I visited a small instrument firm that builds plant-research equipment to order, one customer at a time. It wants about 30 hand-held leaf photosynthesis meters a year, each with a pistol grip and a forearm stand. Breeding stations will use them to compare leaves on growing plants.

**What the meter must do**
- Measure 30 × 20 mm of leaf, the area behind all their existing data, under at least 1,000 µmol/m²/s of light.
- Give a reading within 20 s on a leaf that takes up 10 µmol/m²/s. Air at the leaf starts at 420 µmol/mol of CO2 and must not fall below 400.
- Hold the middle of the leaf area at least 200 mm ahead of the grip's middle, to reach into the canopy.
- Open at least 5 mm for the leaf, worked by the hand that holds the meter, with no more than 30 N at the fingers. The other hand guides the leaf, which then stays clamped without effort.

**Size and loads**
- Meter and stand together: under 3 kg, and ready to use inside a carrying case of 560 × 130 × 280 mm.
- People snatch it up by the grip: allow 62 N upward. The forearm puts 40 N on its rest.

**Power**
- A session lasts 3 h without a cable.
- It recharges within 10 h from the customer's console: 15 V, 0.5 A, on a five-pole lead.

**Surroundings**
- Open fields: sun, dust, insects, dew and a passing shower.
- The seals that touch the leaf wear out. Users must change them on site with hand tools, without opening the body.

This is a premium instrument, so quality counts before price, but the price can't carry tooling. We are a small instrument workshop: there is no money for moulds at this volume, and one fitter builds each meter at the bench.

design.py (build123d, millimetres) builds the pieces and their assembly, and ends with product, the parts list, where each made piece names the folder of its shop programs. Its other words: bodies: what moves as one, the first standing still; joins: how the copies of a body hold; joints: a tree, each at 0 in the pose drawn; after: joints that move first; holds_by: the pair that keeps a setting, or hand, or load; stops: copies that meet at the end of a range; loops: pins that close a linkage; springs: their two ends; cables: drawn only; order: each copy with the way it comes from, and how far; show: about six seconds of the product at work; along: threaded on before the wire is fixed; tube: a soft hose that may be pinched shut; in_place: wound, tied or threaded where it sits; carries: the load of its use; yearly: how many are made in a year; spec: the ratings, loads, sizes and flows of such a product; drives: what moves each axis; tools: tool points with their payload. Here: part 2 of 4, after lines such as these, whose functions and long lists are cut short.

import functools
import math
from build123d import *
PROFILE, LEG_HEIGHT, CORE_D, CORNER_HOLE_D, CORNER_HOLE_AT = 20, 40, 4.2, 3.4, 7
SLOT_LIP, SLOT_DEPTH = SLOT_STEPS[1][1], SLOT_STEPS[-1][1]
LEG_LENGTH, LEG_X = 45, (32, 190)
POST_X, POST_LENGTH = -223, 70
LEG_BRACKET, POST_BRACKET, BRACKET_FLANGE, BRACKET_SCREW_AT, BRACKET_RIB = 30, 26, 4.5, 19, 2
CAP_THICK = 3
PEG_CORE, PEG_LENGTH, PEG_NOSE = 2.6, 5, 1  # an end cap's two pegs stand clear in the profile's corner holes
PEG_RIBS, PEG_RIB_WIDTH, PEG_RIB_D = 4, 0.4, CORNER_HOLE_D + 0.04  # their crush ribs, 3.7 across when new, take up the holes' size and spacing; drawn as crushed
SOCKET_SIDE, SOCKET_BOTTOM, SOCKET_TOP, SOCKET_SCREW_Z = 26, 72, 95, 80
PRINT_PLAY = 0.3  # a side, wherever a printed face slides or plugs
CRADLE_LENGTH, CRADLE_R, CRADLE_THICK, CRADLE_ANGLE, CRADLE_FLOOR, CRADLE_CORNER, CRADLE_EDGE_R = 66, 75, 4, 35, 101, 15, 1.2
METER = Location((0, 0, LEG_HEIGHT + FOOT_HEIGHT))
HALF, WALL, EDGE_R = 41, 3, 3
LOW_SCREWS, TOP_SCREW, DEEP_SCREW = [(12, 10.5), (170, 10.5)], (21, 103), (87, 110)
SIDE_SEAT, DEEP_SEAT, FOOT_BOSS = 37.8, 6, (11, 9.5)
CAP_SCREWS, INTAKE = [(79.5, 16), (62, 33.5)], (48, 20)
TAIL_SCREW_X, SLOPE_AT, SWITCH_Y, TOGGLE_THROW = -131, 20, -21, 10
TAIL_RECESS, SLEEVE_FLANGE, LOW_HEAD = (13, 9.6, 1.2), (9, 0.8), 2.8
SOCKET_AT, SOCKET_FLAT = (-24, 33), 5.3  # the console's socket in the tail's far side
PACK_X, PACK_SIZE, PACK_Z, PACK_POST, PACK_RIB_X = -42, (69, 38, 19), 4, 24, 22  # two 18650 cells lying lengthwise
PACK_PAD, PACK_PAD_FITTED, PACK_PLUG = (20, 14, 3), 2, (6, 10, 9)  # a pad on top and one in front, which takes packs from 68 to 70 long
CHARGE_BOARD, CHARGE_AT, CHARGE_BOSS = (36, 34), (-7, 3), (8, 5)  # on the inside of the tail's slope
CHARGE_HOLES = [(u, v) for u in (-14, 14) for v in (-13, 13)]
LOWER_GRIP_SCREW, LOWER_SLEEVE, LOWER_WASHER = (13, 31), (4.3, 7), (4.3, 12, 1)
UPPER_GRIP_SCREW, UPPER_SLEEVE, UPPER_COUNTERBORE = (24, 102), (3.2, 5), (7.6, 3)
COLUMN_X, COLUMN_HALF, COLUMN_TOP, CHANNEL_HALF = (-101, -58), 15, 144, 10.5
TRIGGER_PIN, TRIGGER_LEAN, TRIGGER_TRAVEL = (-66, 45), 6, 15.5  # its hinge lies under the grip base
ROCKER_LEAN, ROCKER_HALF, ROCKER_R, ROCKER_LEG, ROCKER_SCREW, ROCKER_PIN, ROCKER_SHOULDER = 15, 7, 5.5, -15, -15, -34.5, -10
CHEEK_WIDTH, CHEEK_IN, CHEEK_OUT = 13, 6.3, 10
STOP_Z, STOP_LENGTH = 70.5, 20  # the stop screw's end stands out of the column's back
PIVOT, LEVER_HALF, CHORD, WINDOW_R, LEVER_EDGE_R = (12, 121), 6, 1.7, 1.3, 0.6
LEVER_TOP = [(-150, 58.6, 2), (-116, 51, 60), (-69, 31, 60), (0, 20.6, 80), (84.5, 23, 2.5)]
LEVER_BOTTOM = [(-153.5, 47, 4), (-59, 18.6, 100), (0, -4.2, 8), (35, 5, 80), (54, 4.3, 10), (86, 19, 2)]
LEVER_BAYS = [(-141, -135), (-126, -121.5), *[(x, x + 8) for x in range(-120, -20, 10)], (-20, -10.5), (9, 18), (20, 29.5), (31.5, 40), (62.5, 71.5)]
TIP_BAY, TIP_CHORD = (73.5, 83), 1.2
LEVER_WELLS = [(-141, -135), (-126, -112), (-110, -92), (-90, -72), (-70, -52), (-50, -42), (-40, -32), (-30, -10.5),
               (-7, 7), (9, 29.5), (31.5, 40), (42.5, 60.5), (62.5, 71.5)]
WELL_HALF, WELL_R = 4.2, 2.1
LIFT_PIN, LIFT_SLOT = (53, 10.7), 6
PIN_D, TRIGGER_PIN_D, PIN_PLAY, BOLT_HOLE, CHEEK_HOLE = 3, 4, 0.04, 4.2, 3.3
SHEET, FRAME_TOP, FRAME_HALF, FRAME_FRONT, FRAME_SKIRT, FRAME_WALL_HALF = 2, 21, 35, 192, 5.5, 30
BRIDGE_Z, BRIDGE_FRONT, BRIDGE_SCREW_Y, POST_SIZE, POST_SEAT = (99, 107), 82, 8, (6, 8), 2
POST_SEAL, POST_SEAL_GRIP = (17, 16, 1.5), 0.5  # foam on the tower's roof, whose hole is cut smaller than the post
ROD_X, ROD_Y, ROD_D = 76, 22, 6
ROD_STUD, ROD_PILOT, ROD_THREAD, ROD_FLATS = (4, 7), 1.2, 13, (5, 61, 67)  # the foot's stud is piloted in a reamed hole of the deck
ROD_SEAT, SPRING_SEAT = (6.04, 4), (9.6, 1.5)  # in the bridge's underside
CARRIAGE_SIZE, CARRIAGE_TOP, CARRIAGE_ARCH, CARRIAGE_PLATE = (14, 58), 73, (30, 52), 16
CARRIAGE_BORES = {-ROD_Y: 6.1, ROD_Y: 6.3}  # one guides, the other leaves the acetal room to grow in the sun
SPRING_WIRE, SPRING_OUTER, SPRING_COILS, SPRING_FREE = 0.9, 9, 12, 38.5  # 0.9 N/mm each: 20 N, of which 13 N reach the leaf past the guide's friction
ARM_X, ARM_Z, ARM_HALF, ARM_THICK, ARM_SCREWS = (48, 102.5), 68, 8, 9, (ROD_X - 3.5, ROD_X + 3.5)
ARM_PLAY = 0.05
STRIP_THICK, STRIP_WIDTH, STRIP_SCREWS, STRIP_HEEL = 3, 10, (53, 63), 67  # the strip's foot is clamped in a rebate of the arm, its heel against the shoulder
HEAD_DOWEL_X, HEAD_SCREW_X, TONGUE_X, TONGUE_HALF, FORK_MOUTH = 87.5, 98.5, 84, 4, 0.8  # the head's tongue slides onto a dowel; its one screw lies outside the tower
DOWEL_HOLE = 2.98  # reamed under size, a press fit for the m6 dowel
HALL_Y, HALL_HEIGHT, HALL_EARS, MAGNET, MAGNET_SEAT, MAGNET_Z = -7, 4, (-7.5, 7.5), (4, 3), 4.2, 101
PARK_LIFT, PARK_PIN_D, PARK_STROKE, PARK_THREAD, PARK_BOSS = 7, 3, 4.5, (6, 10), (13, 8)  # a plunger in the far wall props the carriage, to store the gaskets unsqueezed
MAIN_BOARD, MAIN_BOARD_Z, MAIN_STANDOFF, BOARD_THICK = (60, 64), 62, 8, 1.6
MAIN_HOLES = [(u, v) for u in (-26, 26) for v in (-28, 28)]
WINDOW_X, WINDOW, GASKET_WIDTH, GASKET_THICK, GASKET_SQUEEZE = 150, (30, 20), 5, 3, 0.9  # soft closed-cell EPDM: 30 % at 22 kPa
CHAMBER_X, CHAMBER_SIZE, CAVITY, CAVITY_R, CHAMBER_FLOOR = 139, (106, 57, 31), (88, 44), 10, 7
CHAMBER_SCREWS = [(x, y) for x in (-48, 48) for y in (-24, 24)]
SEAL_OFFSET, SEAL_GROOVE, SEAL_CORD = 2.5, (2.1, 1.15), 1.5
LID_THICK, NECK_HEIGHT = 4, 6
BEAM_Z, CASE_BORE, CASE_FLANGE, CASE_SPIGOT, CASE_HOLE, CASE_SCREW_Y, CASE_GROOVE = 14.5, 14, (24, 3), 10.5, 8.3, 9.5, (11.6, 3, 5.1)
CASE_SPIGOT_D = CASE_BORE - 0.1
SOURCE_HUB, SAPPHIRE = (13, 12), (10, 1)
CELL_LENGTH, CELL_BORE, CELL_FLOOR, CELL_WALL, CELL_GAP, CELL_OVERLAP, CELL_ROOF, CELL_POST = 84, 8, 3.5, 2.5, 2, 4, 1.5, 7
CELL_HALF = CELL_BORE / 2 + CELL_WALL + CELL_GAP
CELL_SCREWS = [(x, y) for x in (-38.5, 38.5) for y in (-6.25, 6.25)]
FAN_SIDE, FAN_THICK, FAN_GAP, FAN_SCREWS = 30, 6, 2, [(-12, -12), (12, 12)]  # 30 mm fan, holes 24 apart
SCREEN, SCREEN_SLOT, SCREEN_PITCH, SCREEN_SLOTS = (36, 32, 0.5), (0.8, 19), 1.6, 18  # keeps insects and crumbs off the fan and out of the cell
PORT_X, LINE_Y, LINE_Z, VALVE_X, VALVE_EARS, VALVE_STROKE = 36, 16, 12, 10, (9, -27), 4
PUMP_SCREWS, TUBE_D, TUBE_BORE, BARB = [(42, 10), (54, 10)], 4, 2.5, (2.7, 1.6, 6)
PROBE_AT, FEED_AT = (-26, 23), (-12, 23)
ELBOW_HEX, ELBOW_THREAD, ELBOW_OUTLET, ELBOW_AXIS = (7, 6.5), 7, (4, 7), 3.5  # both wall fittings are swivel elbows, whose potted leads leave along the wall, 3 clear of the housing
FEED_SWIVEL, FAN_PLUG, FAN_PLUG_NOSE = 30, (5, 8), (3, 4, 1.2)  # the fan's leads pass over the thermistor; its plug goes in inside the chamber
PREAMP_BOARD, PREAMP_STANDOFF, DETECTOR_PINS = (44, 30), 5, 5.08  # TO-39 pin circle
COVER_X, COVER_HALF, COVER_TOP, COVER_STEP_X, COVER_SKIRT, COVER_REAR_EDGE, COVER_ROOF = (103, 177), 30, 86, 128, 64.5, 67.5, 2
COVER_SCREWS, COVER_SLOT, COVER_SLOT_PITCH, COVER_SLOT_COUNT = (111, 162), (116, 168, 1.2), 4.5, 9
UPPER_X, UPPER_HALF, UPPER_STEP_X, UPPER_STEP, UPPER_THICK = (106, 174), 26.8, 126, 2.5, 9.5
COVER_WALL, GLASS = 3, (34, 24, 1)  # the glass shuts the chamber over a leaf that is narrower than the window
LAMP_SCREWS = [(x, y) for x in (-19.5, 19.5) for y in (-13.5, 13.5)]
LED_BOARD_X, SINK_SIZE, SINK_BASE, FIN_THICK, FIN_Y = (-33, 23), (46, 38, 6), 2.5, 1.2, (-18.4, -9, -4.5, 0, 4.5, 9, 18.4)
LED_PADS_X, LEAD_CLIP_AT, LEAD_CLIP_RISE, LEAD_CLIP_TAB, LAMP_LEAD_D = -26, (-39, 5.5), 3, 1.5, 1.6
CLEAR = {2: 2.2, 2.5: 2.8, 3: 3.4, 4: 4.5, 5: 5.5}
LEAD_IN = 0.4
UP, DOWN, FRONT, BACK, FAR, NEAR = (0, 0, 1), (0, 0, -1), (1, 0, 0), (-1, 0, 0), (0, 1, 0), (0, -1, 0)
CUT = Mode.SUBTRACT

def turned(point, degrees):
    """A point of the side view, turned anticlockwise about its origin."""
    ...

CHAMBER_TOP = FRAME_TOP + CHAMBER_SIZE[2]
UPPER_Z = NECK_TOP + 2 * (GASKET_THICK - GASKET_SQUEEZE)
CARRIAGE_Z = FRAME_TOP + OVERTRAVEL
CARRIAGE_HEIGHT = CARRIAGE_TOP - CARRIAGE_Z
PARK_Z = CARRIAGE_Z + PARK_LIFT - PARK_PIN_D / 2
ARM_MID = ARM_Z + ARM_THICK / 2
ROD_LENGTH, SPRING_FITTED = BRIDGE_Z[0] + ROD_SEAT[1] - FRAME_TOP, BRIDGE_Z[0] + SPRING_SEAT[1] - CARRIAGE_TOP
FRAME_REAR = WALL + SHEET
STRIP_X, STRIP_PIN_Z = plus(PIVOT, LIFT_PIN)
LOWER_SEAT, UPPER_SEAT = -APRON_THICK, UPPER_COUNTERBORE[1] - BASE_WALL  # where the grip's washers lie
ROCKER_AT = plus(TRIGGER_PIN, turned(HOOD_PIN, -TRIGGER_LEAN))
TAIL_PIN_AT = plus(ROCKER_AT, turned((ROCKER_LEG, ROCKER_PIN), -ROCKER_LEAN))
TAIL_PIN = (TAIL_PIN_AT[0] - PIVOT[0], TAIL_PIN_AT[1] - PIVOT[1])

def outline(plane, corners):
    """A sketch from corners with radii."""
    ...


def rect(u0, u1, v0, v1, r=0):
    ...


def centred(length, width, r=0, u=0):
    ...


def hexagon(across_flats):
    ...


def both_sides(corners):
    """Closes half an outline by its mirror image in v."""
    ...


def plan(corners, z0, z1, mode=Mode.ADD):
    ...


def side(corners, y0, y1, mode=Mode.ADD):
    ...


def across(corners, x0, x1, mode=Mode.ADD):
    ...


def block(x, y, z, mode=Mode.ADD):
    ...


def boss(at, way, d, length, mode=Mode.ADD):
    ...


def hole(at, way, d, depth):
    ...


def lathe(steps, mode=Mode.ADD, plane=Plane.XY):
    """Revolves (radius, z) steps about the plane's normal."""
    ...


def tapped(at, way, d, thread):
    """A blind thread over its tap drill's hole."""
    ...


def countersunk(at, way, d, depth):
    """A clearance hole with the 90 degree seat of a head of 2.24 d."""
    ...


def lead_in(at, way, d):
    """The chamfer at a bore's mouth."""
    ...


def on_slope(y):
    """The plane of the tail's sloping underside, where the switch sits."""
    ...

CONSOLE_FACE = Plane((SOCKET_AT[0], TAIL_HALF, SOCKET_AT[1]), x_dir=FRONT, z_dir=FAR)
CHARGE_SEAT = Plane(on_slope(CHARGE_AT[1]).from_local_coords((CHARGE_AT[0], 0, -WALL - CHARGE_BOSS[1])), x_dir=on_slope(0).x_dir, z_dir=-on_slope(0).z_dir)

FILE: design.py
def make_cheek():
    with BuildPart() as cheek:
        side(rect(-CHEEK_WIDTH / 2, CHEEK_WIDTH / 2, ROCKER_PIN - 5, ROCKER_SHOULDER, 0.6), 0, CHEEK_OUT - CHEEK_IN)
        hole((0, 0, ROCKER_SCREW), FAR, BOLT_HOLE, CHEEK_OUT)
        hole((0, 0, ROCKER_PIN), FAR, CHEEK_HOLE, CHEEK_OUT)
    return cheek.part


# ================================================================ lattice lever
def height_at(line, x):
    a, b = next((a, b) for a, b in zip(line, line[1:]) if x <= b[0])
    return a[1] + (b[1] - a[1]) * (x - a[0]) / (b[0] - a[0])


def bay(x0, x1, r=WINDOW_R, chord=CHORD):
    """A window between two posts, inside the chords."""
    low, high = (lambda x: height_at(LEVER_BOTTOM, x) + chord), (lambda x: height_at(LEVER_TOP, x) - chord)
    return [(x0, low(x0), r), (x1, low(x1), r), (x1, high(x1), r), (x0, high(x0), r)]


LEVER_OUTLINE = LEVER_BOTTOM + LEVER_TOP[::-1]
LEVER_WINDOWS = [bay(-149.5, -143.5, 2.5), *[bay(*span) for span in LEVER_BAYS], bay(*TIP_BAY, chord=TIP_CHORD), rect(-6, 5, 4.5, 18, 4), rect(43.5, 59.5, 14.8, 20.1, 2.6)]
LEVER_SLOT = rect(LIFT_PIN[0] - (LIFT_SLOT + PIN_D) / 2, LIFT_PIN[0] + (LIFT_SLOT + PIN_D) / 2, LIFT_PIN[1] - PIN_D / 2, LIFT_PIN[1] + PIN_D / 2, PIN_D / 2)


def make_lattice_lever():
    with BuildPart() as lever:
        side(LEVER_OUTLINE, -LEVER_HALF, LEVER_HALF)
        fillet([e for e in lever.edges() if abs(e.center().Y) > LEVER_HALF - 0.01], LEVER_EDGE_R)
        extrude([outline(Plane.XZ, window) for window in (*LEVER_WINDOWS, LEVER_SLOT)], LEVER_HALF + 1, both=True, mode=CUT)
        extrude([outline(Plane.XY.offset(-10), rect(x0, x1, -WELL_HALF, WELL_HALF, WELL_R)) for x0, x1 in LEVER_WELLS], 80, dir=UP, mode=CUT)
        for x, z in ((0, 0), TAIL_PIN):
            hole((x, -LEVER_HALF, z), FAR, PIN_D, 2 * LEVER_HALF)
    return lever.part


CLIPS = {PIN_D: (2.3, 6), TRIGGER_PIN_D: (3.2, 7)}  # DIN 6799: groove, outside
CLIP_THICK, GROOVE_WIDTH, PIN_END = 0.6, 0.65, 1.2
LEVER_PIN_HALF, TAIL_PIN_HALF, TRIGGER_PIN_HALF = LEVER_HALF + 0.1, CHEEK_OUT + 0.4, COLUMN_HALF + PRINT_PLAY  # to the grooves


def pin_steps(d, start):
    """Half a pin, from its middle: shank, clip groove and chamfered end."""
    r, groove = (d - PIN_PLAY) / 2, CLIPS[d][0] / 2
    end = start + GROOVE_WIDTH + PIN_END
    return [(r, start), (groove, start), (groove, start + GROOVE_WIDTH), (r, start + GROOVE_WIDTH), (r, end - 0.3), (r - 0.3, end), (0, end)]


def grooved_pin(d, half):
    with BuildPart() as pin:
        lathe(both_sides(pin_steps(d, half)))
    return pin.part


def make_lever_pin():
    return grooved_pin(PIN_D, LEVER_PIN_HALF)


def make_tail_pin():
    return grooved_pin(PIN_D, TAIL_PIN_HALF)


def make_trigger_pin():
    return grooved_pin(TRIGGER_PIN_D, TRIGGER_PIN_HALF)


POST_DEPTH, POST_THREAD_DEPTH = PIVOT[1] - BRIDGE_Z[1] + POST_SEAT, 7
PIVOT_POST = [(-POST_SIZE[0] / 2, -POST_DEPTH), (POST_SIZE[0] / 2, -POST_DEPTH), (POST_SIZE[0] / 2, 6, 1), (-POST_SIZE[0] / 2, 6, 1)]


def make_pivot_post():
    with BuildPart() as post:
        side(PIVOT_POST, -POST_SIZE[1] / 2, POST_SIZE[1] / 2)
        hole((0, -POST_SIZE[1] / 2, 0), FAR, PIN_D, POST_SIZE[1])
        tapped((0, 0, -POST_DEPTH), UP, 3, POST_THREAD_DEPTH)
    return post.part


def make_post_seal():
    """Closes the gap between the pivot post and the tower's roof."""
    with BuildPart() as seal:
        plan(centred(*POST_SEAL[:2], 2), 0, POST_SEAL[2])
        plan(centred(POST_SIZE[0] - POST_SEAL_GRIP, POST_SIZE[1] - POST_SEAL_GRIP), 0, POST_SEAL[2], CUT)
    return seal.part


STRIP_RISE = STRIP_PIN_Z - ARM_MID
STRIP_OUTLINE = [(ARM_X[0] - STRIP_X, -ARM_THICK / 2, 1), (STRIP_HEEL - STRIP_X, -ARM_THICK / 2, 1), (STRIP_HEEL - STRIP_X, ARM_THICK / 2 + 0.5, 0.5),
                 (STRIP_WIDTH / 2, ARM_THICK / 2 + 4, 1), (STRIP_WIDTH / 2, STRIP_RISE - 7, 1), (3.5, STRIP_RISE - 5, 1), (3.5, STRIP_RISE + 5, 1),
                 (-3.5, STRIP_RISE + 5, 1), (-3.5, STRIP_RISE - 5, 1), (-STRIP_WIDTH / 2, STRIP_RISE - 7, 1), (-STRIP_WIDTH / 2, ARM_THICK / 2, 2),
                 (ARM_X[0] - STRIP_X, ARM_THICK / 2, 1)]


def make_lifting_strip():
    with BuildPart() as strip:
        plan(STRIP_OUTLINE, 0, STRIP_THICK)
        hole((0, STRIP_RISE, 0), UP, PIN_D, STRIP_THICK)
        hole((0, MAGNET_Z - ARM_MID, 0), UP, MAGNET_SEAT, STRIP_THICK)
        for x in STRIP_SCREWS:
            hole((x - STRIP_X, 0, 0), UP, CLEAR[3], STRIP_THICK)
    return strip.part


# ================================================================ frame and head guide
def gas_line(x, y):
    """A place of the inlet line and its twin on the outlet line, half a turn about the chamber's middle."""
    return [(x, y), (-x, -y)]


PORTS = gas_line(PORT_X, LINE_Y)
VALVE_SCREWS = [p for ear in VALVE_EARS for p in gas_line(VALVE_X, LINE_Y + ear)]
HALL_SCREWS, HALL_THREAD = [(STRIP_X + x, HALL_Y) for x in HALL_EARS], 5
CLINCH_HOLE, STANDOFF_EDGE = {3: 4.2, 4: 5.4}, 6  # an M3 self-clinching standoff stands 6 from the sheet's edge
DECK_HOLES = [*[(CHAMBER_X + x, y, CLEAR[3]) for x, y in CHAMBER_SCREWS], *[(CHAMBER_X + x, y, 11) for x, y in PORTS],
              *[(CHAMBER_X + x, y, 2.4) for x, y in VALVE_SCREWS], *[(x, y, CLEAR[2.5]) for x, y in PUMP_SCREWS], (*INTAKE, 6)]
RODS = [(ROD_X, -ROD_Y), (ROD_X, ROD_Y)]
CABLE_WAY = rect(18, 34, -24, 24, 4)
WALL_HOLES = [*[(u, MAIN_BOARD_Z + v, CLINCH_HOLE[3]) for u, v in MAIN_HOLES],
              *[(way * y, z, d) for way in (-1, 1) for y, z, d in ((*LOWER_GRIP_SCREW, CLINCH_HOLE[4]), (*UPPER_GRIP_SCREW, CLEAR[3]), (BRIDGE_SCREW_Y, TOP_SCREW[1], CLEAR[3]))]]
FRAME_WALL_TOP, FRAME_DECK_REAR = BRIDGE_Z[1] + 2, FRAME_REAR + SHEET
EAR_HALF, EAR_Z = max(MAIN_HOLES)[0] + STANDOFF_EDGE, MAIN_BOARD_Z + min(MAIN_HOLES)[1] - STANDOFF_EDGE
FRAME_EAR = [(FRAME_WALL_HALF, EAR_Z - SHEET), (EAR_HALF, EAR_Z), (EAR_HALF, FRAME_WALL_TOP)]  # above its bend the wall widens round the standoffs
SKIRT_NOTCH_HALF, SKIRT_NOTCH_TOP = FOOT_BOSS[0] / 2 + 1, FOOT_BOSS[1] + 0.7  # the housing's foot bosses slide in under the skirts


def make_frame():
    """Deck with two skirts folded down and the rear wall folded up."""
    t, top, under, inner = SHEET, FRAME_TOP, FRAME_TOP - SHEET, FRAME_HALF - SHEET
    with BuildPart() as frame:
        across([(-FRAME_HALF, FRAME_SKIRT), (-inner, FRAME_SKIRT), (-inner, under, t), (inner, under, t), (inner, FRAME_SKIRT), (FRAME_HALF, FRAME_SKIRT),
                (FRAME_HALF, top, 2 * t), (-FRAME_HALF, top, 2 * t)], FRAME_DECK_REAR, FRAME_FRONT)
        side([(FRAME_DECK_REAR, under), (FRAME_DECK_REAR, top), (FRAME_REAR, top, t), (FRAME_REAR, FRAME_WALL_TOP), (WALL, FRAME_WALL_TOP), (WALL, under, 2 * t)],
             -FRAME_WALL_HALF, FRAME_WALL_HALF)
        across([*FRAME_EAR, *[(-y, z) for y, z in reversed(FRAME_EAR)]], WALL, FRAME_REAR)
        plan(CABLE_WAY, under, top, CUT)
        for x in LEG_X:
            side(rect(x - SKIRT_NOTCH_HALF, x + SKIRT_NOTCH_HALF, 0, SKIRT_NOTCH_TOP, SHEET), -FRAME_HALF, FRAME_HALF, CUT)
        for x, y, d in DECK_HOLES:
            hole((x, y, under), UP, d, t)
        for x, y in RODS:
            hole((x, y, under), UP, ROD_STUD[0], t)
        for y, z, d in WALL_HOLES:
            hole((WALL, y, z), FRONT, d, t)
        for x, z in LOW_SCREWS:
            hole((x, -FRAME_HALF, z), FAR, CLINCH_HOLE[3], 2 * FRAME_HALF)
    return frame.part


BRIDGE_THICK, BRIDGE_THREAD, BRIDGE_WAIST = BRIDGE_Z[1] - BRIDGE_Z[0], 8, (27, 69, 11)
BRIDGE_OUTLINE = both_sides([(FRAME_REAR, FRAME_HALF, 1), (BRIDGE_WAIST[0], FRAME_HALF, 2), (BRIDGE_WAIST[0], BRIDGE_WAIST[2], 6), (*BRIDGE_WAIST[1:], 6),
                             (BRIDGE_WAIST[1], ROD_Y + 6, 3), (BRIDGE_FRONT, ROD_Y + 6, 3)])
BRIDGE_SLOT = centred(STRIP_WIDTH + 4, 7, 3.2, STRIP_X)
POST_POCKET = centred(POST_SIZE[0] + 4.4, POST_SIZE[1] + 0.1, 2.1, PIVOT[0])
BRIDGE_TAPS = [(at, way, d) for y in (-1, 1) for at, way, d in (((FRAME_REAR, y * BRIDGE_SCREW_Y, BRIDGE_THICK / 2), FRONT, 3),
                                                                ((FRAME_REAR, y * UPPER_GRIP_SCREW[0], UPPER_GRIP_SCREW[1] - BRIDGE_Z[0]), FRONT, 3),
                                                                ((TOP_SCREW[0], y * FRAME_HALF, BRIDGE_THICK / 2), (0, -y, 0), 3))]


def make_bridge():
    """Ties the guide rods to the frame's wall, takes the springs and carries the pivot post."""
    with BuildPart() as bridge:
        plan(BRIDGE_OUTLINE, 0, BRIDGE_THICK)
        plan(BRIDGE_SLOT, 0, BRIDGE_THICK, CUT)
        plan(POST_POCKET, BRIDGE_THICK - POST_SEAT, BRIDGE_THICK, CUT)
        hole((PIVOT[0], 0, 0), UP, CLEAR[3], BRIDGE_THICK)
        for x, y in RODS:
            countersunk((x, y, BRIDGE_THICK), DOWN, 3, BRIDGE_THICK)
            hole((x, y, 0), UP, *SPRING_SEAT)
            hole((x, y, 0), UP, *ROD_SEAT)
        for at, way, d in BRIDGE_TAPS:
            tapped(at, way, d, BRIDGE_THREAD)
        for x, y in HALL_SCREWS:
            tapped((x, y, 0), UP, 2, HALL_THREAD)
    return bridge.part


ARCH_HEIGHT, CHANNEL_DEPTH, CHANNEL_WIDTH = CARRIAGE_ARCH[1] - CARRIAGE_Z, CARRIAGE_TOP - ARM_Z, 2 * ARM_HALF + ARM_PLAY
CARRIAGE_OUTLINE = [(-CARRIAGE_SIZE[1] / 2, 0, 1), (-CARRIAGE_ARCH[0] / 2, 0, 1), (-CARRIAGE_ARCH[0] / 2, ARCH_HEIGHT, 6), (CARRIAGE_ARCH[0] / 2, ARCH_HEIGHT, 6),
                    (CARRIAGE_ARCH[0] / 2, 0, 1), (CARRIAGE_SIZE[1] / 2, 0, 1), (CARRIAGE_SIZE[1] / 2, CARRIAGE_HEIGHT, 1), (-CARRIAGE_SIZE[1] / 2, CARRIAGE_HEIGHT, 1)]
CARRIAGE_SCREWS, PLATE_OUTLINE = [(x - ROD_X, 0) for x in ARM_SCREWS], centred(CARRIAGE_PLATE, CARRIAGE_PLATE, 1.5)


def make_carriage():
    """Its channel takes the head fitting, which is bolted through to a steel plate under the arch."""
    depth, top, half = CARRIAGE_SIZE[0], CARRIAGE_HEIGHT, CHANNEL_WIDTH / 2
    flank = [(half, top - CHANNEL_DEPTH), (half, top - LEAD_IN), (half + LEAD_IN, top)]
    with BuildPart() as carriage:
        across(CARRIAGE_OUTLINE, -depth / 2, depth / 2)
        across([*flank, *[(-y, z) for y, z in reversed(flank)]], -depth / 2, depth / 2, CUT)
        for y, d in CARRIAGE_BORES.items():
            hole((0, y, 0), UP, d, top)
            lead_in((0, y, 0), UP, d)
        for x, y in CARRIAGE_SCREWS:
            hole((x, y, 0), UP, CLEAR[3], top)
    return carriage.part


def make_carriage_plate():
    with BuildPart() as plate:
        plan(PLATE_OUTLINE, 0, STRIP_THICK)
        for x, y in CARRIAGE_SCREWS:
            hole((x, y, 0), UP, 3, STRIP_THICK)
    return plate.part


def make_clamp_spring():
    with BuildPart() as spring:
        boss((0, 0, 0), UP, SPRING_OUTER, SPRING_FITTED)
        hole((0, 0, 0), UP, SPRING_OUTER - 2 * SPRING_WIRE, SPRING_FITTED)
    return spring.part


FITTING_OUTLINE = rect(ARM_X[0] - ROD_X, ARM_X[1] - ROD_X, -ARM_HALF, ARM_HALF, 0.5)
STRIP_REBATE = rect(ARM_X[0] - ROD_X - 6, STRIP_HEEL - ROD_X, -6, ARM_THICK + 6, 5.1)
HEAD_FORK = rect(TONGUE_X - ROD_X, ARM_X[1] - ROD_X + 5, -TONGUE_HALF - 0.05, TONGUE_HALF + 0.05, 2.05)
MOUTH_X = ARM_X[1] - ROD_X - FORK_MOUTH
HEAD_FORK_MOUTH = both_sides([(MOUTH_X - 2.5, TONGUE_HALF + 0.05 - 2.5, 2.1), (MOUTH_X + 7, TONGUE_HALF + 0.05 + 7, 2.1)])
FITTING_COUNTERBORE = (6, 3)


def make_head_fitting():
    """The arm from the carriage to the lamp head: rebated for the lifting strip, forked for the head's tongue."""
    with BuildPart() as fitting:
        plan(FITTING_OUTLINE, 0, ARM_THICK)
        for fork in (HEAD_FORK, HEAD_FORK_MOUTH):
            plan(fork, 0, ARM_THICK, CUT)
        side(STRIP_REBATE, -ARM_HALF, STRIP_THICK / 2, CUT)
        hole((HEAD_DOWEL_X - ROD_X, -ARM_HALF, ARM_THICK / 2), FAR, DOWEL_HOLE, 2 * ARM_HALF)
        hole((HEAD_SCREW_X - ROD_X, 0, ARM_THICK / 2), NEAR, CLEAR[3], ARM_HALF)
        for x in (*STRIP_SCREWS, HEAD_SCREW_X):
            hole((x - ROD_X, 0, ARM_THICK / 2), FAR, 3, ARM_HALF)
        for x, y in CARRIAGE_SCREWS:
            hole((x, y, 0), UP, CLEAR[3], ARM_THICK)
            hole((x, y, ARM_THICK), DOWN, *FITTING_COUNTERBORE)
    return fitting.part


# ================================================================ chamber
def round_cavity(offset):
    return centred(CAVITY[0] + 2 * offset, CAVITY[1] + 2 * offset, CAVITY_R + offset)


CHAMBER_OUTLINE, PORT_THREAD = centred(*CHAMBER_SIZE[:2], 3), 5
CHAMBER_THREAD, CASE_THREAD, CELL_THREAD, VALVE_THREAD, FAN_THREAD = 8, 6, 4.5, 4.5, 5

def make_chamber():
    length, width, height = CHAMBER_SIZE
    with BuildPart() as chamber:
        plan(CHAMBER_OUTLINE, 0, height)
        plan(round_cavity(SEAL_OFFSET + SEAL_GROOVE[0] / 2), height - SEAL_GROOVE[1], height, CUT)
        plan(round_cavity(SEAL_OFFSET - SEAL_GROOVE[0] / 2), height - SEAL_GROOVE[1], height)
        plan(round_cavity(0), CHAMBER_FLOOR, height, CUT)
        for way in (-1, 1):
            hole((way * length / 2, 0, BEAM_Z), (-way, 0, 0), CASE_BORE, length / 2 - CAVITY[0] / 2)
            lead_in((way * length / 2, 0, BEAM_Z), (-way, 0, 0), CASE_BORE)
        for x, y in CHAMBER_SCREWS:
            tapped((x, y, 0), UP, 3, CHAMBER_THREAD)
            tapped((x, y, height), DOWN, 3, CHAMBER_THREAD)
        for x, y in CELL_SCREWS:
            tapped((x, y, CHAMBER_FLOOR), DOWN, 2, CELL_THREAD)
        for x, y in VALVE_SCREWS:
            tapped((x, y, 0), UP, 2, VALVE_THREAD)
        for way in (-1, 1):
            for y in (-CASE_SCREW_Y, CASE_SCREW_Y):
                tapped((way * length / 2, y, BEAM_Z), (-way, 0, 0), 2, CASE_THREAD)
        for x, y in PORTS:
            hole((x, y, 0), UP, PORT_THREAD, CHAMBER_FLOOR)
        for x, z in (PROBE_AT, FEED_AT):
            hole((x, width / 2, z), NEAR, PORT_THREAD, width / 2 - CAVITY[1] / 2)
    return chamber.part


NECK_X = WINDOW_X - CHAMBER_X
LEAF_WINDOW, GASKET_OUTLINE = centred(*WINDOW, 3.1), centred(WINDOW[0] + 2 * GASKET_WIDTH, WINDOW[1] + 2 * GASKET_WIDTH, 5)
shifted = lambda corners, u: [(c[0] + u, *c[1:]) for c in corners]


def make_chamber_lid():
    """The lid's neck is the leaf cuvette."""
    with BuildPart() as lid:
        plan(CHAMBER_OUTLINE, 0, LID_THICK)
        plan(shifted(GASKET_OUTLINE, NECK_X), LID_THICK, LID_THICK + NECK_HEIGHT)
        plan(shifted(LEAF_WINDOW, NECK_X), 0, LID_THICK + NECK_HEIGHT, CUT)
        for x, y in CHAMBER_SCREWS:
            countersunk((x, y, LID_THICK), DOWN, 3, LID_THICK)
        for x, y in FAN_SCREWS:
            tapped((NECK_X + x, y, 0), UP, 2, FAN_THREAD)
    return lid.part


SCREEN_OUTLINE = centred(*SCREEN[:2], 2)
SCREEN_OPENINGS = [centred(*SCREEN_SLOT, SCREEN_SLOT[0] / 2, (k - (SCREEN_SLOTS - 1) / 2) * SCREEN_PITCH) for k in range(SCREEN_SLOTS)]


def make_fan_screen():
    with BuildPart() as screen:
        plan(SCREEN_OUTLINE, 0, SCREEN[2])
        extrude([outline(Plane.XY, opening) for opening in SCREEN_OPENINGS], SCREEN[2], dir=UP, mode=CUT)
        for x, y in FAN_SCREWS:
            hole((x, y, 0), UP, CLEAR[2], SCREEN[2])
    return screen.part


def sensor_case(hub):
    """Flange on z = 0, spigot with O-ring groove and window seat toward the cell."""
    r, (groove, first, last), (flange, thick), seat = CASE_SPIGOT_D / 2, CASE_GROOVE, CASE_FLANGE, SAPPHIRE[0] / 2 + 0.05
    behind = [(SOURCE_HUB[0] / 2, thick), (SOURCE_HUB[0] / 2, SOURCE_HUB[1]), (CASE_HOLE / 2, SOURCE_HUB[1])] if hub else [(CASE_HOLE / 2, thick)]
    with BuildPart() as case:
        lathe([(CASE_HOLE / 2, SAPPHIRE[1] - CASE_SPIGOT), (seat, SAPPHIRE[1] - CASE_SPIGOT), (seat, -CASE_SPIGOT), (r - 0.5, -CASE_SPIGOT), (r, 0.5 - CASE_SPIGOT),
               (r, -last), (groove / 2, -last), (groove / 2, -first), (r, -first), (r, 0), (flange / 2, 0), (flange / 2, thick), *behind])
        for x in (-CASE_SCREW_Y, CASE_SCREW_Y):
            hole((x, 0, 0), UP, CLEAR[2], thick)
    return case.part


def make_source_case():
    return sensor_case(hub=True)


def make_detector_case():
    return sensor_case(hub=False)


TROUGH_HEIGHT = CELL_FLOOR + CELL_BORE
TROUGH_RIM = CELL_FLOOR + (CELL_BORE + CELL_OVERLAP) / 2
SKIRT_DEPTH = (CELL_BORE + CELL_OVERLAP) / 2
TROUGH_OUTLINE = both_sides([(-CELL_LENGTH / 2, CELL_HALF), (CELL_POST - CELL_LENGTH / 2, CELL_HALF), (CELL_POST + CELL_GAP - CELL_LENGTH / 2, CELL_HALF - CELL_GAP, 3.5),
                             (CELL_LENGTH / 2 - CELL_POST - CELL_GAP, CELL_HALF - CELL_GAP, 3.5), (CELL_LENGTH / 2 - CELL_POST, CELL_HALF), (CELL_LENGTH / 2, CELL_HALF)])
ROOF_OUTLINE = centred(CELL_LENGTH, 2 * (CELL_HALF + CELL_ROOF))


def make_cell_trough():
    """Lower half of the light pipe; air comes in through the gap under the roof's skirts."""
    with BuildPart() as trough:
        plan(TROUGH_OUTLINE, 0, TROUGH_HEIGHT)
        plan(centred(CELL_LENGTH - 2 * CELL_POST, 2 * CELL_HALF), TROUGH_RIM, TROUGH_HEIGHT, CUT)
        plan(centred(CELL_LENGTH, CELL_BORE), CELL_FLOOR, TROUGH_HEIGHT, CUT)
        for x, y in CELL_SCREWS:
            hole((x, y, 0), UP, CLEAR[2], TROUGH_HEIGHT)
    return trough.part


def make_cell_roof():
    with BuildPart() as roof:
        plan(ROOF_OUTLINE, -SKIRT_DEPTH, CELL_ROOF)
        plan(centred(CELL_LENGTH, 2 * CELL_HALF + 0.1), -SKIRT_DEPTH, 0, CUT)
        for x, y in CELL_SCREWS:
            hole((x, y, 0), UP, CLEAR[2], CELL_ROOF)
    return roof.part


def make_leaf_gasket():
    with BuildPart() as gasket:
        plan(GASKET_OUTLINE, 0, GASKET_THICK)
        plan(LEAF_WINDOW, 0, GASKET_THICK, CUT)
    return gasket.part


# ================================================================ lamp head (about the window's middle)
GLASS_SEAT = centred(GLASS[0] + 0.4, GLASS[1] + 0.4, 3.1)
UPPER_OUTLINE = both_sides([(TONGUE_X - WINDOW_X, TONGUE_HALF, 2.2), (UPPER_X[0] - WINDOW_X, TONGUE_HALF, 2.1), (UPPER_X[0] - WINDOW_X, UPPER_HALF, 1), (UPPER_X[1] - WINDOW_X, UPPER_HALF, 1)])
LEAD_POCKET, LEAD_POCKET_DEPTH = centred(6.5, 12, 2.1, LED_PADS_X), 2.5
CROSS_Z, CROSS_HOLE, COVER_THREAD, LAMP_THREAD, LEAD_CLIP_THREAD = ARM_MID - UPPER_Z, 3.1, 6.5, 5, 4.5
DOWEL_SLOT = rect(TONGUE_X - WINDOW_X - 4, HEAD_DOWEL_X - WINDOW_X + PIN_D / 2 + 0.3, CROSS_Z - (PIN_D + PIN_PLAY) / 2, CROSS_Z + (PIN_D + PIN_PLAY) / 2, 1.5)


def make_upper_case():
    """Light well, with the tongue that the head fitting grips."""
    with BuildPart() as case:
        plan(UPPER_OUTLINE, 0, UPPER_THICK)
        block((TONGUE_X - WINDOW_X, UPPER_STEP_X - WINDOW_X), (-UPPER_HALF, UPPER_HALF), (0, UPPER_STEP), CUT)
        plan(LEAF_WINDOW, 0, UPPER_THICK, CUT)
        plan(LEAD_POCKET, UPPER_THICK - LEAD_POCKET_DEPTH, UPPER_THICK, CUT)
        plan(GLASS_SEAT, 0, GLASS[2], CUT)
        side(DOWEL_SLOT, -TONGUE_HALF, TONGUE_HALF, CUT)
        hole((HEAD_SCREW_X - WINDOW_X, -TONGUE_HALF, CROSS_Z), FAR, CROSS_HOLE, 2 * TONGUE_HALF)
        tapped((*LEAD_CLIP_AT, UPPER_THICK), DOWN, 2.5, LEAD_CLIP_THREAD)
        for x, y in LAMP_SCREWS:
            tapped((x, y, UPPER_THICK), DOWN, 2.5, LAMP_THREAD)
        for x in COVER_SCREWS:
            for way in (-1, 1):
                tapped((x - WINDOW_X, way * UPPER_HALF, CROSS_Z), (0, -way, 0), 3, COVER_THREAD)
    return case.part


def make_heat_sink():
    """Screwed to the LED board's back over thermal paste."""
    length, width, height = SINK_SIZE
    with BuildPart() as sink:
        plan(centred(length, width), 0, SINK_BASE)
        for y in FIN_Y:
            block((-length / 2, length / 2), (y - FIN_THICK / 2, y + FIN_THICK / 2), (SINK_BASE, height))
        for x, y in LAMP_SCREWS:
            hole((x, y, 0), UP, CLEAR[2.5], SINK_BASE)
    return sink.part


def make_lamp_cover():
    rear, front, step = COVER_X[0] - WINDOW_X, COVER_X[1] - WINDOW_X, COVER_STEP_X - WINDOW_X
    top, skirt, edge = COVER_TOP - UPPER_Z, COVER_SKIRT - UPPER_Z, COVER_REAR_EDGE - UPPER_Z
    with BuildPart() as cover:
        plan(rect(rear, front, -COVER_HALF, COVER_HALF, 1.5), skirt, top)
        fillet(cover.edges().group_by(Axis.Z)[-1], 1.2)
        plan(rect(UPPER_X[0] - WINDOW_X - 0.5, UPPER_X[1] - WINDOW_X + 0.5, COVER_WALL - COVER_HALF, COVER_HALF - COVER_WALL, 0.5), skirt, top - COVER_ROOF, CUT)
        block((rear, step), (-COVER_HALF, COVER_HALF), (skirt, edge), CUT)
        side([(front + 1, skirt - 1), (front + 1, skirt + 7), (front - 2, skirt + 1, 4), (front - 8, skirt - 1)], -COVER_HALF, COVER_HALF, CUT)
        across(rect(-ARM_HALF - 0.5, ARM_HALF + 0.5, skirt, top - 5), rear, rear + 3, CUT)
        for k in range(COVER_SLOT_COUNT):
            y, half = (k - COVER_SLOT_COUNT // 2) * COVER_SLOT_PITCH, COVER_SLOT[2] / 2
            plan(rect(COVER_SLOT[0] - WINDOW_X, COVER_SLOT[1] - WINDOW_X, y - half, y + half, half), top - COVER_ROOF, top, CUT)
        for x in COVER_SCREWS:
            for way in (-1, 1):
                countersunk((x - WINDOW_X, way * COVER_HALF, CROSS_Z), (0, -way, 0), 3, COVER_WALL)
    return cover.part


# ================================================================ circuit boards (bare)
def bare_board(corners, holes):
    with BuildPart() as board:
        plan(corners, 0, BOARD_THICK)
        for u, v, d in holes:
            hole((u, v, 0), UP, d, BOARD_THICK)
    return board.part


MAIN_OUTLINE, PREAMP_OUTLINE, LED_OUTLINE = centred(*MAIN_BOARD, 2), centred(*PREAMP_BOARD, 2), rect(*LED_BOARD_X, -SINK_SIZE[1] / 2, SINK_SIZE[1] / 2, 2)
DETECTOR_LEADS = [turned((DETECTOR_PINS / 2, 0), 90 * k) for k in range(4)]
PREAMP_PLUG, CHARGE_OUTLINE = (14.8, 0), centred(*CHARGE_BOARD, 2)


def make_main_board():
    return bare_board(MAIN_OUTLINE, [(u, v, 3.2) for u, v in MAIN_HOLES])


def make_preamp_board():
    return bare_board(PREAMP_OUTLINE, [(-CASE_SCREW_Y, 0, 2.2), (CASE_SCREW_Y, 0, 2.2), *[(u, v, 0.7) for u, v in DETECTOR_LEADS]])


def make_charge_board():
    return bare_board(CHARGE_OUTLINE, [(u, v, 2.7) for u, v in CHARGE_HOLES])


def make_led_board():
    return bare_board(LED_OUTLINE, [(x, y, 2.7) for x, y in LAMP_SCREWS])


# ================================================================ bought parts
def cross_recess(d, top, depth):
    for a, b in ((0.5 * d, 0.12 * d), (0.12 * d, 0.5 * d)):
        block((-a, a), (-b, b), (top - depth, top), CUT)


def shank(d, length, start=0):
    return [(0, -length), (0.38 * d, -length), (d / 2, 0.12 * d - length), (d / 2, -start)]


def make_pan_screw(d, length):
    head, high = {2: (4, 1.6), 2.5: (5, 2.1), 3: (5.6, 2.4), 4: (8, 3.1)}[d]  # ISO 7045
    with BuildPart() as screw:
        lathe([*shank(d, length), (head / 2, 0), (head / 2, high, 0.55 * high), (0, high)])
        cross_recess(d, high, 0.6 * high)
    return screw.part


def make_cap_screw(d, length):
    head, key = {2: (3.8, 1.5), 3: (5.5, 2.5), 4: (7, 3)}[d]  # ISO 4762
    with BuildPart() as screw:
        lathe([*shank(d, length), (head / 2, 0), (head / 2, 0.9 * d), (head / 2 - 0.1 * d, d), (0, d)])
        plan(hexagon(key), 0.45 * d, d, CUT)
    return screw.part


def make_tail_screw():
    with BuildPart() as screw:  # DIN 7984
        lathe([*shank(4, 10), (3.5, 0), (3.5, LOW_HEAD, 0.5), (0, LOW_HEAD)])
        plan(hexagon(2.5), 0.5, LOW_HEAD, CUT)
    return screw.part


def make_flanged_bush(bore, outside, length, flange, thick):
    """A sleeve or insert that hangs from the top of its flange."""
    with BuildPart() as bush:
        lathe([(bore / 2, 0), (flange / 2, 0), (flange / 2, -thick), (outside / 2, -thick), (outside / 2, -length), (bore / 2, -length)])
    return bush.part


def make_button_screw(d, length):
    with BuildPart() as screw:  # ISO 7380
        lathe([*shank(d, length), (0.95 * d, 0), (0.95 * d, 0.1 * d), (0.75 * d, 0.55 * d, 0.4 * d), (0, 0.55 * d)])
        plan(hexagon(0.625 * d), 0.2 * d, d, CUT)
    return screw.part


def make_flat_screw(d, length, cross=False):
    with BuildPart() as screw:  # 90 degree head of 2.24 d
        lathe([*shank(d, length, 0.62 * d), (1.12 * d, 0), (0, 0)])
        cross_recess(d, 0, 0.4 * d) if cross else plan(hexagon(0.63 * d), -0.44 * d, 0, CUT)
    return screw.part


def make_stop_screw():
    with BuildPart() as screw:  # ISO 4026
        lathe([*shank(4, STOP_LENGTH, 0.5), (1.5, 0), (0, 0)])
        plan(hexagon(2), -3, 0, CUT)
    return screw.part


def make_ring(bore, outside, z0, z1):
    with BuildPart() as ring:
        boss((0, 0, z0), UP, outside, z1 - z0)
        if bore:
            hole((0, 0, z0), UP, bore, z1 - z0)
    return ring.part


def make_nut(d, across_flats, height):
    with BuildPart() as nut:
        plan(hexagon(across_flats), 0, height)
        hole((0, 0, 0), UP, d, height)
    return nut.part


def make_clinch_nut(d):
    body, high = {3: (6.3, 1.5), 4: (7.9, 2)}[d]
    with BuildPart() as nut:
        lathe([(d / 2, -0.9), (CLINCH_HOLE[d] / 2, -0.9), (CLINCH_HOLE[d] / 2, 0), (body / 2, 0), (body / 2, high), (d / 2, high)])
    return nut.part


def make_clip(d):
    groove, outside = CLIPS[d]
    with BuildPart() as clip:  # DIN 6799
        boss((0, 0, 0), UP, outside, CLIP_THICK)
        hole((0, 0, 0), UP, groove, CLIP_THICK)
        plan(both_sides([(0, 0.42 * groove), (0.3 * groove, 0.42 * groove), (outside / 2, 0.6 * groove)]), 0, CLIP_THICK, CUT)
    return clip.part


SLOT_NUT = (-2.6, 1.4)  # from its foot to the top of its neck, about the face that bears on the slot's lips


def make_slot_nut():
    with BuildPart() as nut:
        plan(centred(10, 7.8, 0.5), SLOT_NUT[0], 0)
        plan(centred(10, 5.7, 0.5), 0, SLOT_NUT[1])
        hole((0, 0, SLOT_NUT[0]), UP, 4, SLOT_NUT[1] - SLOT_NUT[0])
    return nut.part


def make_bracket(size, width, stepped):
    """Die-cast corner bracket for the 20 series: two flanges between two ribs."""
    t = BRACKET_FLANGE
    brace = [(size, t + 0.5), (size - 3, 9), (size - 7, 9)] if stepped else [(size, t + 1.5, 1), (size - 4, t + 1.5)]
    with BuildPart() as bracket:
        plan([(0, 0), (size, 0), *brace, *[(c[1], c[0], *c[2:]) for c in reversed(brace)], (0, size)], -width / 2, width / 2)
        plan(rect(t, size + 5, t, size + 5, 1), BRACKET_RIB - width / 2, width / 2 - BRACKET_RIB, CUT)
        slot = rect(BRACKET_SCREW_AT - 5, BRACKET_SCREW_AT + 4, -2.25, 2.25, 2.25)
        side(slot, 0, t, CUT)
        across(slot, 0, t, CUT)
    return bracket.part


def make_end_cap(height):
    corner_v = height / 2 - PROFILE / 2 + CORNER_HOLE_AT
    peg = lambda d: [(0, 0), (d / 2, 0), (d / 2, PEG_LENGTH - PEG_NOSE), (PEG_CORE / 2 - LEAD_IN, PEG_LENGTH), (0, PEG_LENGTH)]
    with BuildPart() as cap:
        across(centred(PROFILE, height, 1.2), 0, CAP_THICK)
        chamfer(cap.edges().group_by(Axis.X)[-1], 0.6)
        for way in (-1, 1):
            root = Plane((0, way * CORNER_HOLE_AT, way * corner_v), x_dir=FAR, z_dir=BACK)
            lathe(peg(PEG_CORE), plane=root)
            for k in range(PEG_RIBS):
                rib = Plane(root.location * Rot(0, 0, k * 360 / PEG_RIBS) * Rot(90, 0, 0))
                extrude(outline(rib, peg(PEG_RIB_D)), PEG_RIB_WIDTH / 2, both=True)
    return cap.part


def make_guide_rod():
    (stud, stud_length), (flats, low, high) = ROD_STUD, ROD_FLATS
    with BuildPart() as rod:
        lathe([*shank(stud, stud_length), (ROD_D / 2, 0), (ROD_D / 2, ROD_LENGTH - LEAD_IN), (ROD_D / 2 - LEAD_IN, ROD_LENGTH), (0, ROD_LENGTH)])
        hole((0, 0, ROD_LENGTH), DOWN, 3, ROD_THREAD)
        for way in (-1, 1):
            block((-ROD_D / 2, ROD_D / 2), (way * flats / 2, way * ROD_D), (low, high), CUT)
    return rod.part


def make_dowel():
    with BuildPart() as dowel:  # ISO 2338
        boss((0, 0, 0), UP, PIN_D, 2 * ARM_HALF)
        chamfer(dowel.edges().filter_by(GeomType.CIRCLE), 0.3)
    return dowel.part


PARK_HEX, PARK_KNOB = (8, 4), (14, 8)


def make_park_plunger():
    with BuildPart() as body:
        plan(hexagon(PARK_HEX[0]), 0, PARK_HEX[1])
        boss((0, 0, 0), DOWN, *PARK_THREAD)
        hole((0, 0, PARK_HEX[1]), DOWN, PARK_PIN_D + 0.06, PARK_HEX[1] + PARK_THREAD[1])
    return body.part


def make_park_pin():
    """Pin and knob, drawn back in their rest position."""
    r, tip, under, (knob, high) = PARK_PIN_D / 2, -PARK_THREAD[1] - 0.5, PARK_HEX[1] + PARK_STROKE, PARK_KNOB
    with BuildPart() as pin:
        lathe([(0, tip), (r - 0.3, tip), (r, tip + 0.3), (r, under), (knob / 3, under), (knob / 3, under + high / 2, 1), (knob / 2, under + high / 2, 1), (knob / 2, under + high, 2), (0, under + high)])
    return pin.part


def make_case_ring():
    with BuildPart() as ring:
        Torus((CASE_BORE - SEAL_CORD) / 2, SEAL_CORD / 2)
    return ring.part


def make_lid_ring():
    with BuildPart() as ring:
        with BuildSketch(Plane.YZ):
            with Locations((CAVITY[1] / 2 + SEAL_OFFSET, 0)):
                Circle(SEAL_CORD / 2)
        sweep(path=outline(Plane.XY, round_cavity(SEAL_OFFSET)).outer_wire())
    return ring.part


def make_glass():
    with BuildPart() as glass:
        plan(centred(*GLASS[:2], 3), 0, GLASS[2])
    return glass.part


def make_source():
    with BuildPart() as lamp:
        lathe([(0, -16), (4.1, -16), (4.1, 0), (5, 0), (5, 1.5), (0, 1.5)])
    return lamp.part


def make_detector():
    with BuildPart() as can:  # TO-39
        lathe([(0, -4.3), (4.1, -4.3), (4.1, 0), (4.6, 0), (4.6, 0.5), (0, 0.5)])
        for u, v in DETECTOR_LEADS:
            boss((u, v, 0), UP, 0.5, PREAMP_STANDOFF + BOARD_THICK + 1)
    return can.part


def make_preamp_standoff():
    with BuildPart() as standoff:
        plan(hexagon(4), 0, PREAMP_STANDOFF)
        boss((0, 0, 0), DOWN, 2, 8)
        hole((0, 0, PREAMP_STANDOFF), DOWN, 2, 4.2)
    return standoff.part


def make_fan_frame():
    with BuildPart() as frame:
        plan(centred(FAN_SIDE, FAN_SIDE, 3), 0, FAN_THICK)
        hole((0, 0, 0), UP, FAN_SIDE - 1.6, FAN_THICK)
        boss((0, 0, 0), UP, 13, 1)
        boss((0, 0, 0), UP, 4, FAN_THICK - 1.5)
        for corners in (centred(FAN_SIDE - 1, 1.6), centred(1.6, FAN_SIDE - 1)):
            plan(corners, 0, 1)
        with GridLocations(2 * FAN_SCREWS[1][0], 2 * FAN_SCREWS[1][1], 2, 2):
            Cylinder(1.2, 2 * FAN_THICK, mode=CUT)
    return frame.part


def make_fan_rotor():
    with BuildPart() as rotor:
        boss((0, 0, 1.1), UP, 13, FAN_THICK - 1.4)
        for k in range(7):
            with Locations(Rot(0, 0, k * 360 / 7) * Pos(9.5, 0, 3.5) * Rot(32, 0, 0)):
                Box(7.6, 6.4, 0.6)
        hole((0, 0, 0), UP, 4.06, FAN_THICK - 1.45)
    return rotor.part


def barb(at, way):
    boss(at, way, BARB[0], BARB[2])


LINE_DROP = FRAME_TOP - SHEET - LINE_Z


def make_port():
    """Barbed elbow with a sealing M5 thread."""
    drop = FRAME_TOP - LINE_Z
    with BuildPart() as port:
        plan(centred(7, 7, 1), -drop - 3, 0)
        boss((0, 0, 0), UP, PORT_THREAD, 5)
        barb((-3.5, 0, -drop), BACK)
        hole((0, 0, -drop - 1), UP, 2, drop + 6)
        hole((0, 0, -drop), BACK, BARB[1], 3.5 + BARB[2])
    return port.part


def make_intake_barb():
    with BuildPart() as fitting:
        plan(hexagon(7), 0, 3)
        boss((0, 0, 0), DOWN, PORT_THREAD, 5)
        barb((0, 0, 3), UP)
        hole((0, 0, -5), UP, BARB[1], 8 + BARB[2])
    return fitting.part


def make_valve_body():
    with BuildPart() as valve:
        block((-7, 7), (-24, 6), (-13, 0))
        plan(rect(-4, 4, VALVE_EARS[1] - 3, VALVE_EARS[0] + 3, 2), -3, 0)
        for way in (-1, 1):
            barb((7 * way, 0, -LINE_DROP), (way, 0, 0))
        hole((-7 - BARB[2], 0, -LINE_DROP), FRONT, BARB[1], 14 + 2 * BARB[2])
        hole((0, 2.5, -LINE_DROP), NEAR, 4.06, 14 + VALVE_STROKE)
        for y in VALVE_EARS:
            hole((0, y, 0), DOWN, CLEAR[2], 3)
    return valve.part


def make_valve_plunger():
    with BuildPart() as plunger:
        boss((0, 2.5, -LINE_DROP), NEAR, 4, 14)
    return plunger.part


def make_pump():
    """Diaphragm pump, hung under the deck: inlet up, outlet forward."""
    outlet_y = LINE_Y - INTAKE[1]
    with BuildPart() as pump:
        plan(rect(-10, 10, -14, 6, 2), -14, 0)
        boss((0, -14, -LINE_DROP), NEAR, 12, 22)
        boss((0, 0, 0), UP, BARB[0], BARB[2] + SHEET)
        barb((10, outlet_y, -LINE_DROP), FRONT)
        hole((0, 0, -LINE_DROP), UP, BARB[1], 20)
        hole((0, outlet_y, -LINE_DROP), FRONT, BARB[1], 20)
        hole((0, outlet_y / 2, -LINE_DROP - 1.5), UP, 9, 3)
        for x, y in PUMP_SCREWS:
            hole((x - INTAKE[0], y - INTAKE[1], 0), DOWN, 2.5, 5)
    return pump.part


def make_wall_plug(probe):
    """Swivel elbow with potted leads: the thermistor's probe, or with no probe the feed-through with the fan's socket."""
    with BuildPart() as plug:
        plan(hexagon(ELBOW_HEX[0]), 0, ELBOW_HEX[1])
        boss((0, 0, ELBOW_AXIS), BACK, *ELBOW_OUTLET)
        boss((0, 0, 0), DOWN, PORT_THREAD, ELBOW_THREAD)
        if probe:
            boss((0, 0, 0), DOWN, 2.5, ELBOW_THREAD + probe)
        else:
            keyed_nose(-ELBOW_THREAD, CUT)
    return plug.part


def keyed_nose(z, mode):
    """The fan plug's nose with its flat, or the socket for it."""
    d, length, flat = FAN_PLUG_NOSE
    with BuildSketch(Plane.XY.offset(z)) as nose:
        Circle(d / 2)
        with Locations((flat + d / 2, 0)):
            Rectangle(d, d, mode=CUT)
    extrude(nose.sketch, length, dir=UP, mode=mode)


def make_fan_plug():
    with BuildPart() as plug:
        boss((0, 0, 0), DOWN, *FAN_PLUG)
        keyed_nose(0, Mode.ADD)
    return plug.part


def make_hall_sensor():
    with BuildPart() as sensor:
        plan(centred(21, 6, 1), 0, 2)
        plan(centred(10, 6, 0.5), 0, HALL_HEIGHT)
        for x in HALL_EARS:
            hole((x, 0, 0), UP, CLEAR[2], 2)
    return sensor.part


def make_pack():
    length, width, height = PACK_SIZE
    with BuildPart() as pack:
        across(rect(-width / 2, width / 2, 0, height, 8), -length / 2, length / 2)
    return pack.part


def make_pack_plug():
    with BuildPart() as plug:
        plan(centred(*PACK_PLUG[:2], 0.5), 0, PACK_PLUG[2])
    return plug.part


def make_lead_clip():
    """P-clip about its screw."""
    loop = (-2.5, -LEAD_CLIP_AT[1], LEAD_CLIP_RISE)
    with BuildPart() as clip:
        plan(rect(-2.5, 2.5, -LEAD_CLIP_AT[1], 3, 1), 0, LEAD_CLIP_TAB)
        boss(loop, FRONT, LAMP_LEAD_D + 2, 5)
        hole(loop, FRONT, LAMP_LEAD_D, 5)
        hole((0, 0, 0), UP, CLEAR[2.5], LEAD_CLIP_TAB)
    return clip.part


def make_edge_guard():
    """U-strip round the cable way in the frame's deck."""
    (x0, y0, r), (x1, y1, _) = CABLE_WAY[0], CABLE_WAY[2]
    around = lambda by: rect(x0 - by, x1 + by, y0 - by, y1 + by, r + by)
    with BuildPart() as guard:
        plan(around(0), -SHEET, 0)
        for z in (-SHEET - 1, 0):
            plan(around(2), z, z + 1)
        plan(around(-1), -SHEET - 1, 1, CUT)
    return guard.part


TOGGLE_PIVOT, TOGGLE_D = 2, 3.2


def make_switch_body():
    lean = math.radians(TOGGLE_THROW)
    reach = lambda z: TOGGLE_D / 2 / math.cos(lean) + (z - TOGGLE_PIVOT) * math.tan(lean)
    with BuildPart() as switch:
        block((-6.5, 6.5), (-4, 4), (-13, -WALL))
        boss((0, 0, -WALL), UP, 6, WALL + 5)
        for x in (-4.5, 4.5):
            block((x - 1, x + 1), (-0.4, 0.4), (-17, -13))
        side([(-reach(3), 3), (reach(3), 3), (reach(6), 6), (-reach(6), 6)], -TOGGLE_D / 2 - 0.03, TOGGLE_D / 2 + 0.03, CUT)
        with Locations((0, 0, TOGGLE_PIVOT)):
            Sphere(2.33, mode=CUT)
    return switch.part


def make_switch_lever():
    with BuildPart() as lever:
        Sphere(2.3)
        lathe([(0, 0), (TOGGLE_D / 2, 0), (TOGGLE_D / 2, 5), (1.75, 8), (1.75, 19.5, 0.8), (0, 19.5)])
    return lever.part


def make_switch_collar():
    with BuildPart() as collar:
        lathe([(3, 0), (5.5, 0), (5.5, 5.5, 1), (4, 5.5), (3, 3)])
    return collar.part


def make_console_socket():
    with BuildPart() as socket:
        lathe([(0, -14), (6, -14), (6, 0), (7.5, 0), (7.5, 2), (5.5, 2), (5.5, 5), (4.2, 5), (4.2, -3), (0, -3)])
        block((3.2, 4.5), (-0.7, 0.7), (-3, 4))
        block((-6, 6), (SOCKET_FLAT, 6), (-14, 0), CUT)
    return socket.part


# ================================================================ places
def on(x, y, z, way=UP, across=None):
    """A place on the meter; the piece's z points along way."""
    return METER * Location(Plane((x, y, z), x_dir=across or (FAR if way in (FRONT, BACK) else FRONT), z_dir=way))


def toward(y):
    return FAR if y > 0 else NEAR


def spot(x, y, z):
    return list((METER * Pos(x, y, z)).position)


def bracket_fixings(corner):
    """Screws and slot nuts of the bracket in that corner: its x flange first."""
    faces = [corner * Location(Plane((BRACKET_SCREW_AT, 0, 0), x_dir=FRONT, z_dir=FAR)), corner * Location(Plane((0, BRACKET_SCREW_AT, 0), x_dir=FAR, z_dir=FRONT))]
    return [f * Pos(0, 0, BRACKET_FLANGE) for f in faces], [f * Pos(0, 0, -SLOT_LIP) for f in faces]


def clips(place, half):
    """Both clips of a pin that lies along the z of place; they open downward."""
    return [place * Rot(0, 0, -90) * flip * Pos(0, 0, half) for flip in (Rot(0, 0, 0), Rot(180, 0, 0))]


SIDES, H = (-1, 1), PROFILE / 2
LEGS = [Pos(x, way * H, LEG_HEIGHT / 2) * Rot(0, 0, 90 * way) for x in LEG_X for way in SIDES]
LEG_CORNERS = [Location(Plane((x + end * H, way * H, H), x_dir=(end, 0, 0), z_dir=(0, 0, end * way))) for x in LEG_X for way in SIDES for end in SIDES]
POST_CORNERS = [Location(Plane((POST_X + end * H, 0, PROFILE), x_dir=(end, 0, 0), z_dir=(0, -end, 0))) for end in SIDES]
FIXINGS = [bracket_fixings(corner) for corner in LEG_CORNERS + POST_CORNERS]
SOCKET_FACE = Location(Plane((POST_X, 0, SOCKET_SCREW_Z), x_dir=UP, z_dir=NEAR))
CRADLE_AXIS = Pos(POST_X, 0, CRADLE_FLOOR + CRADLE_R)
CHAMBER, HEAD = on(CHAMBER_X, 0, FRAME_TOP), on(WINDOW_X, 0, UPPER_Z)
SOURCE_END = on(CHAMBER_X - CHAMBER_SIZE[0] / 2, 0, FRAME_TOP + BEAM_Z, BACK)
DETECTOR_END = on(CHAMBER_X + CHAMBER_SIZE[0] / 2, 0, FRAME_TOP + BEAM_Z, FRONT)
CASES, LINES = [SOURCE_END, DETECTOR_END], [CHAMBER, CHAMBER * Rot(0, 0, 180)]
PREAMP_Z, FAN_Z = CASE_FLANGE[1] + PREAMP_STANDOFF, CHAMBER_TOP - SCREEN[2] - FAN_GAP - FAN_THICK
MAIN_X = WALL + MAIN_STANDOFF
MAIN = on(MAIN_X, 0, MAIN_BOARD_Z, FRONT)
TRIGGER = on(TRIGGER_PIN[0], 0, TRIGGER_PIN[1]) * Rot(0, TRIGGER_LEAN, 0)
ROCKER = on(ROCKER_AT[0], 0, ROCKER_AT[1]) * Rot(0, ROCKER_LEAN, 0)
HOOD_BOLT, CHEEK_BOLT = ROCKER * Rot(90, 0, 0), ROCKER * Pos(ROCKER_LEG, 0, ROCKER_SCREW) * Rot(90, 0, 0)
PIN_AT = {name: on(x, 0, z, NEAR) for name, (x, z) in dict(pivot=PIVOT, lift=(STRIP_X, STRIP_PIN_Z), tail=TAIL_PIN_AT, trigger=TRIGGER_PIN).items()}

SWITCH, SOCKET, CHARGER = (METER * Location(face) for face in (on_slope(SWITCH_Y), CONSOLE_FACE, CHARGE_SEAT))
PARK, HEAD_BOLT = on(ROD_X, HALF, PARK_Z, FAR), on(HEAD_SCREW_X, -ARM_HALF, ARM_MID, NEAR)
LOWER_BOLTS, UPPER_BOLTS = ([on(seat, way * y, z, BACK) for way in SIDES] for seat, (y, z) in ((LOWER_SEAT, LOWER_GRIP_SCREW), (UPPER_SEAT, UPPER_GRIP_SCREW)))
TOGGLE = SWITCH * Pos(0, 0, TOGGLE_PIVOT) * Rot(0, -TOGGLE_THROW, 0)
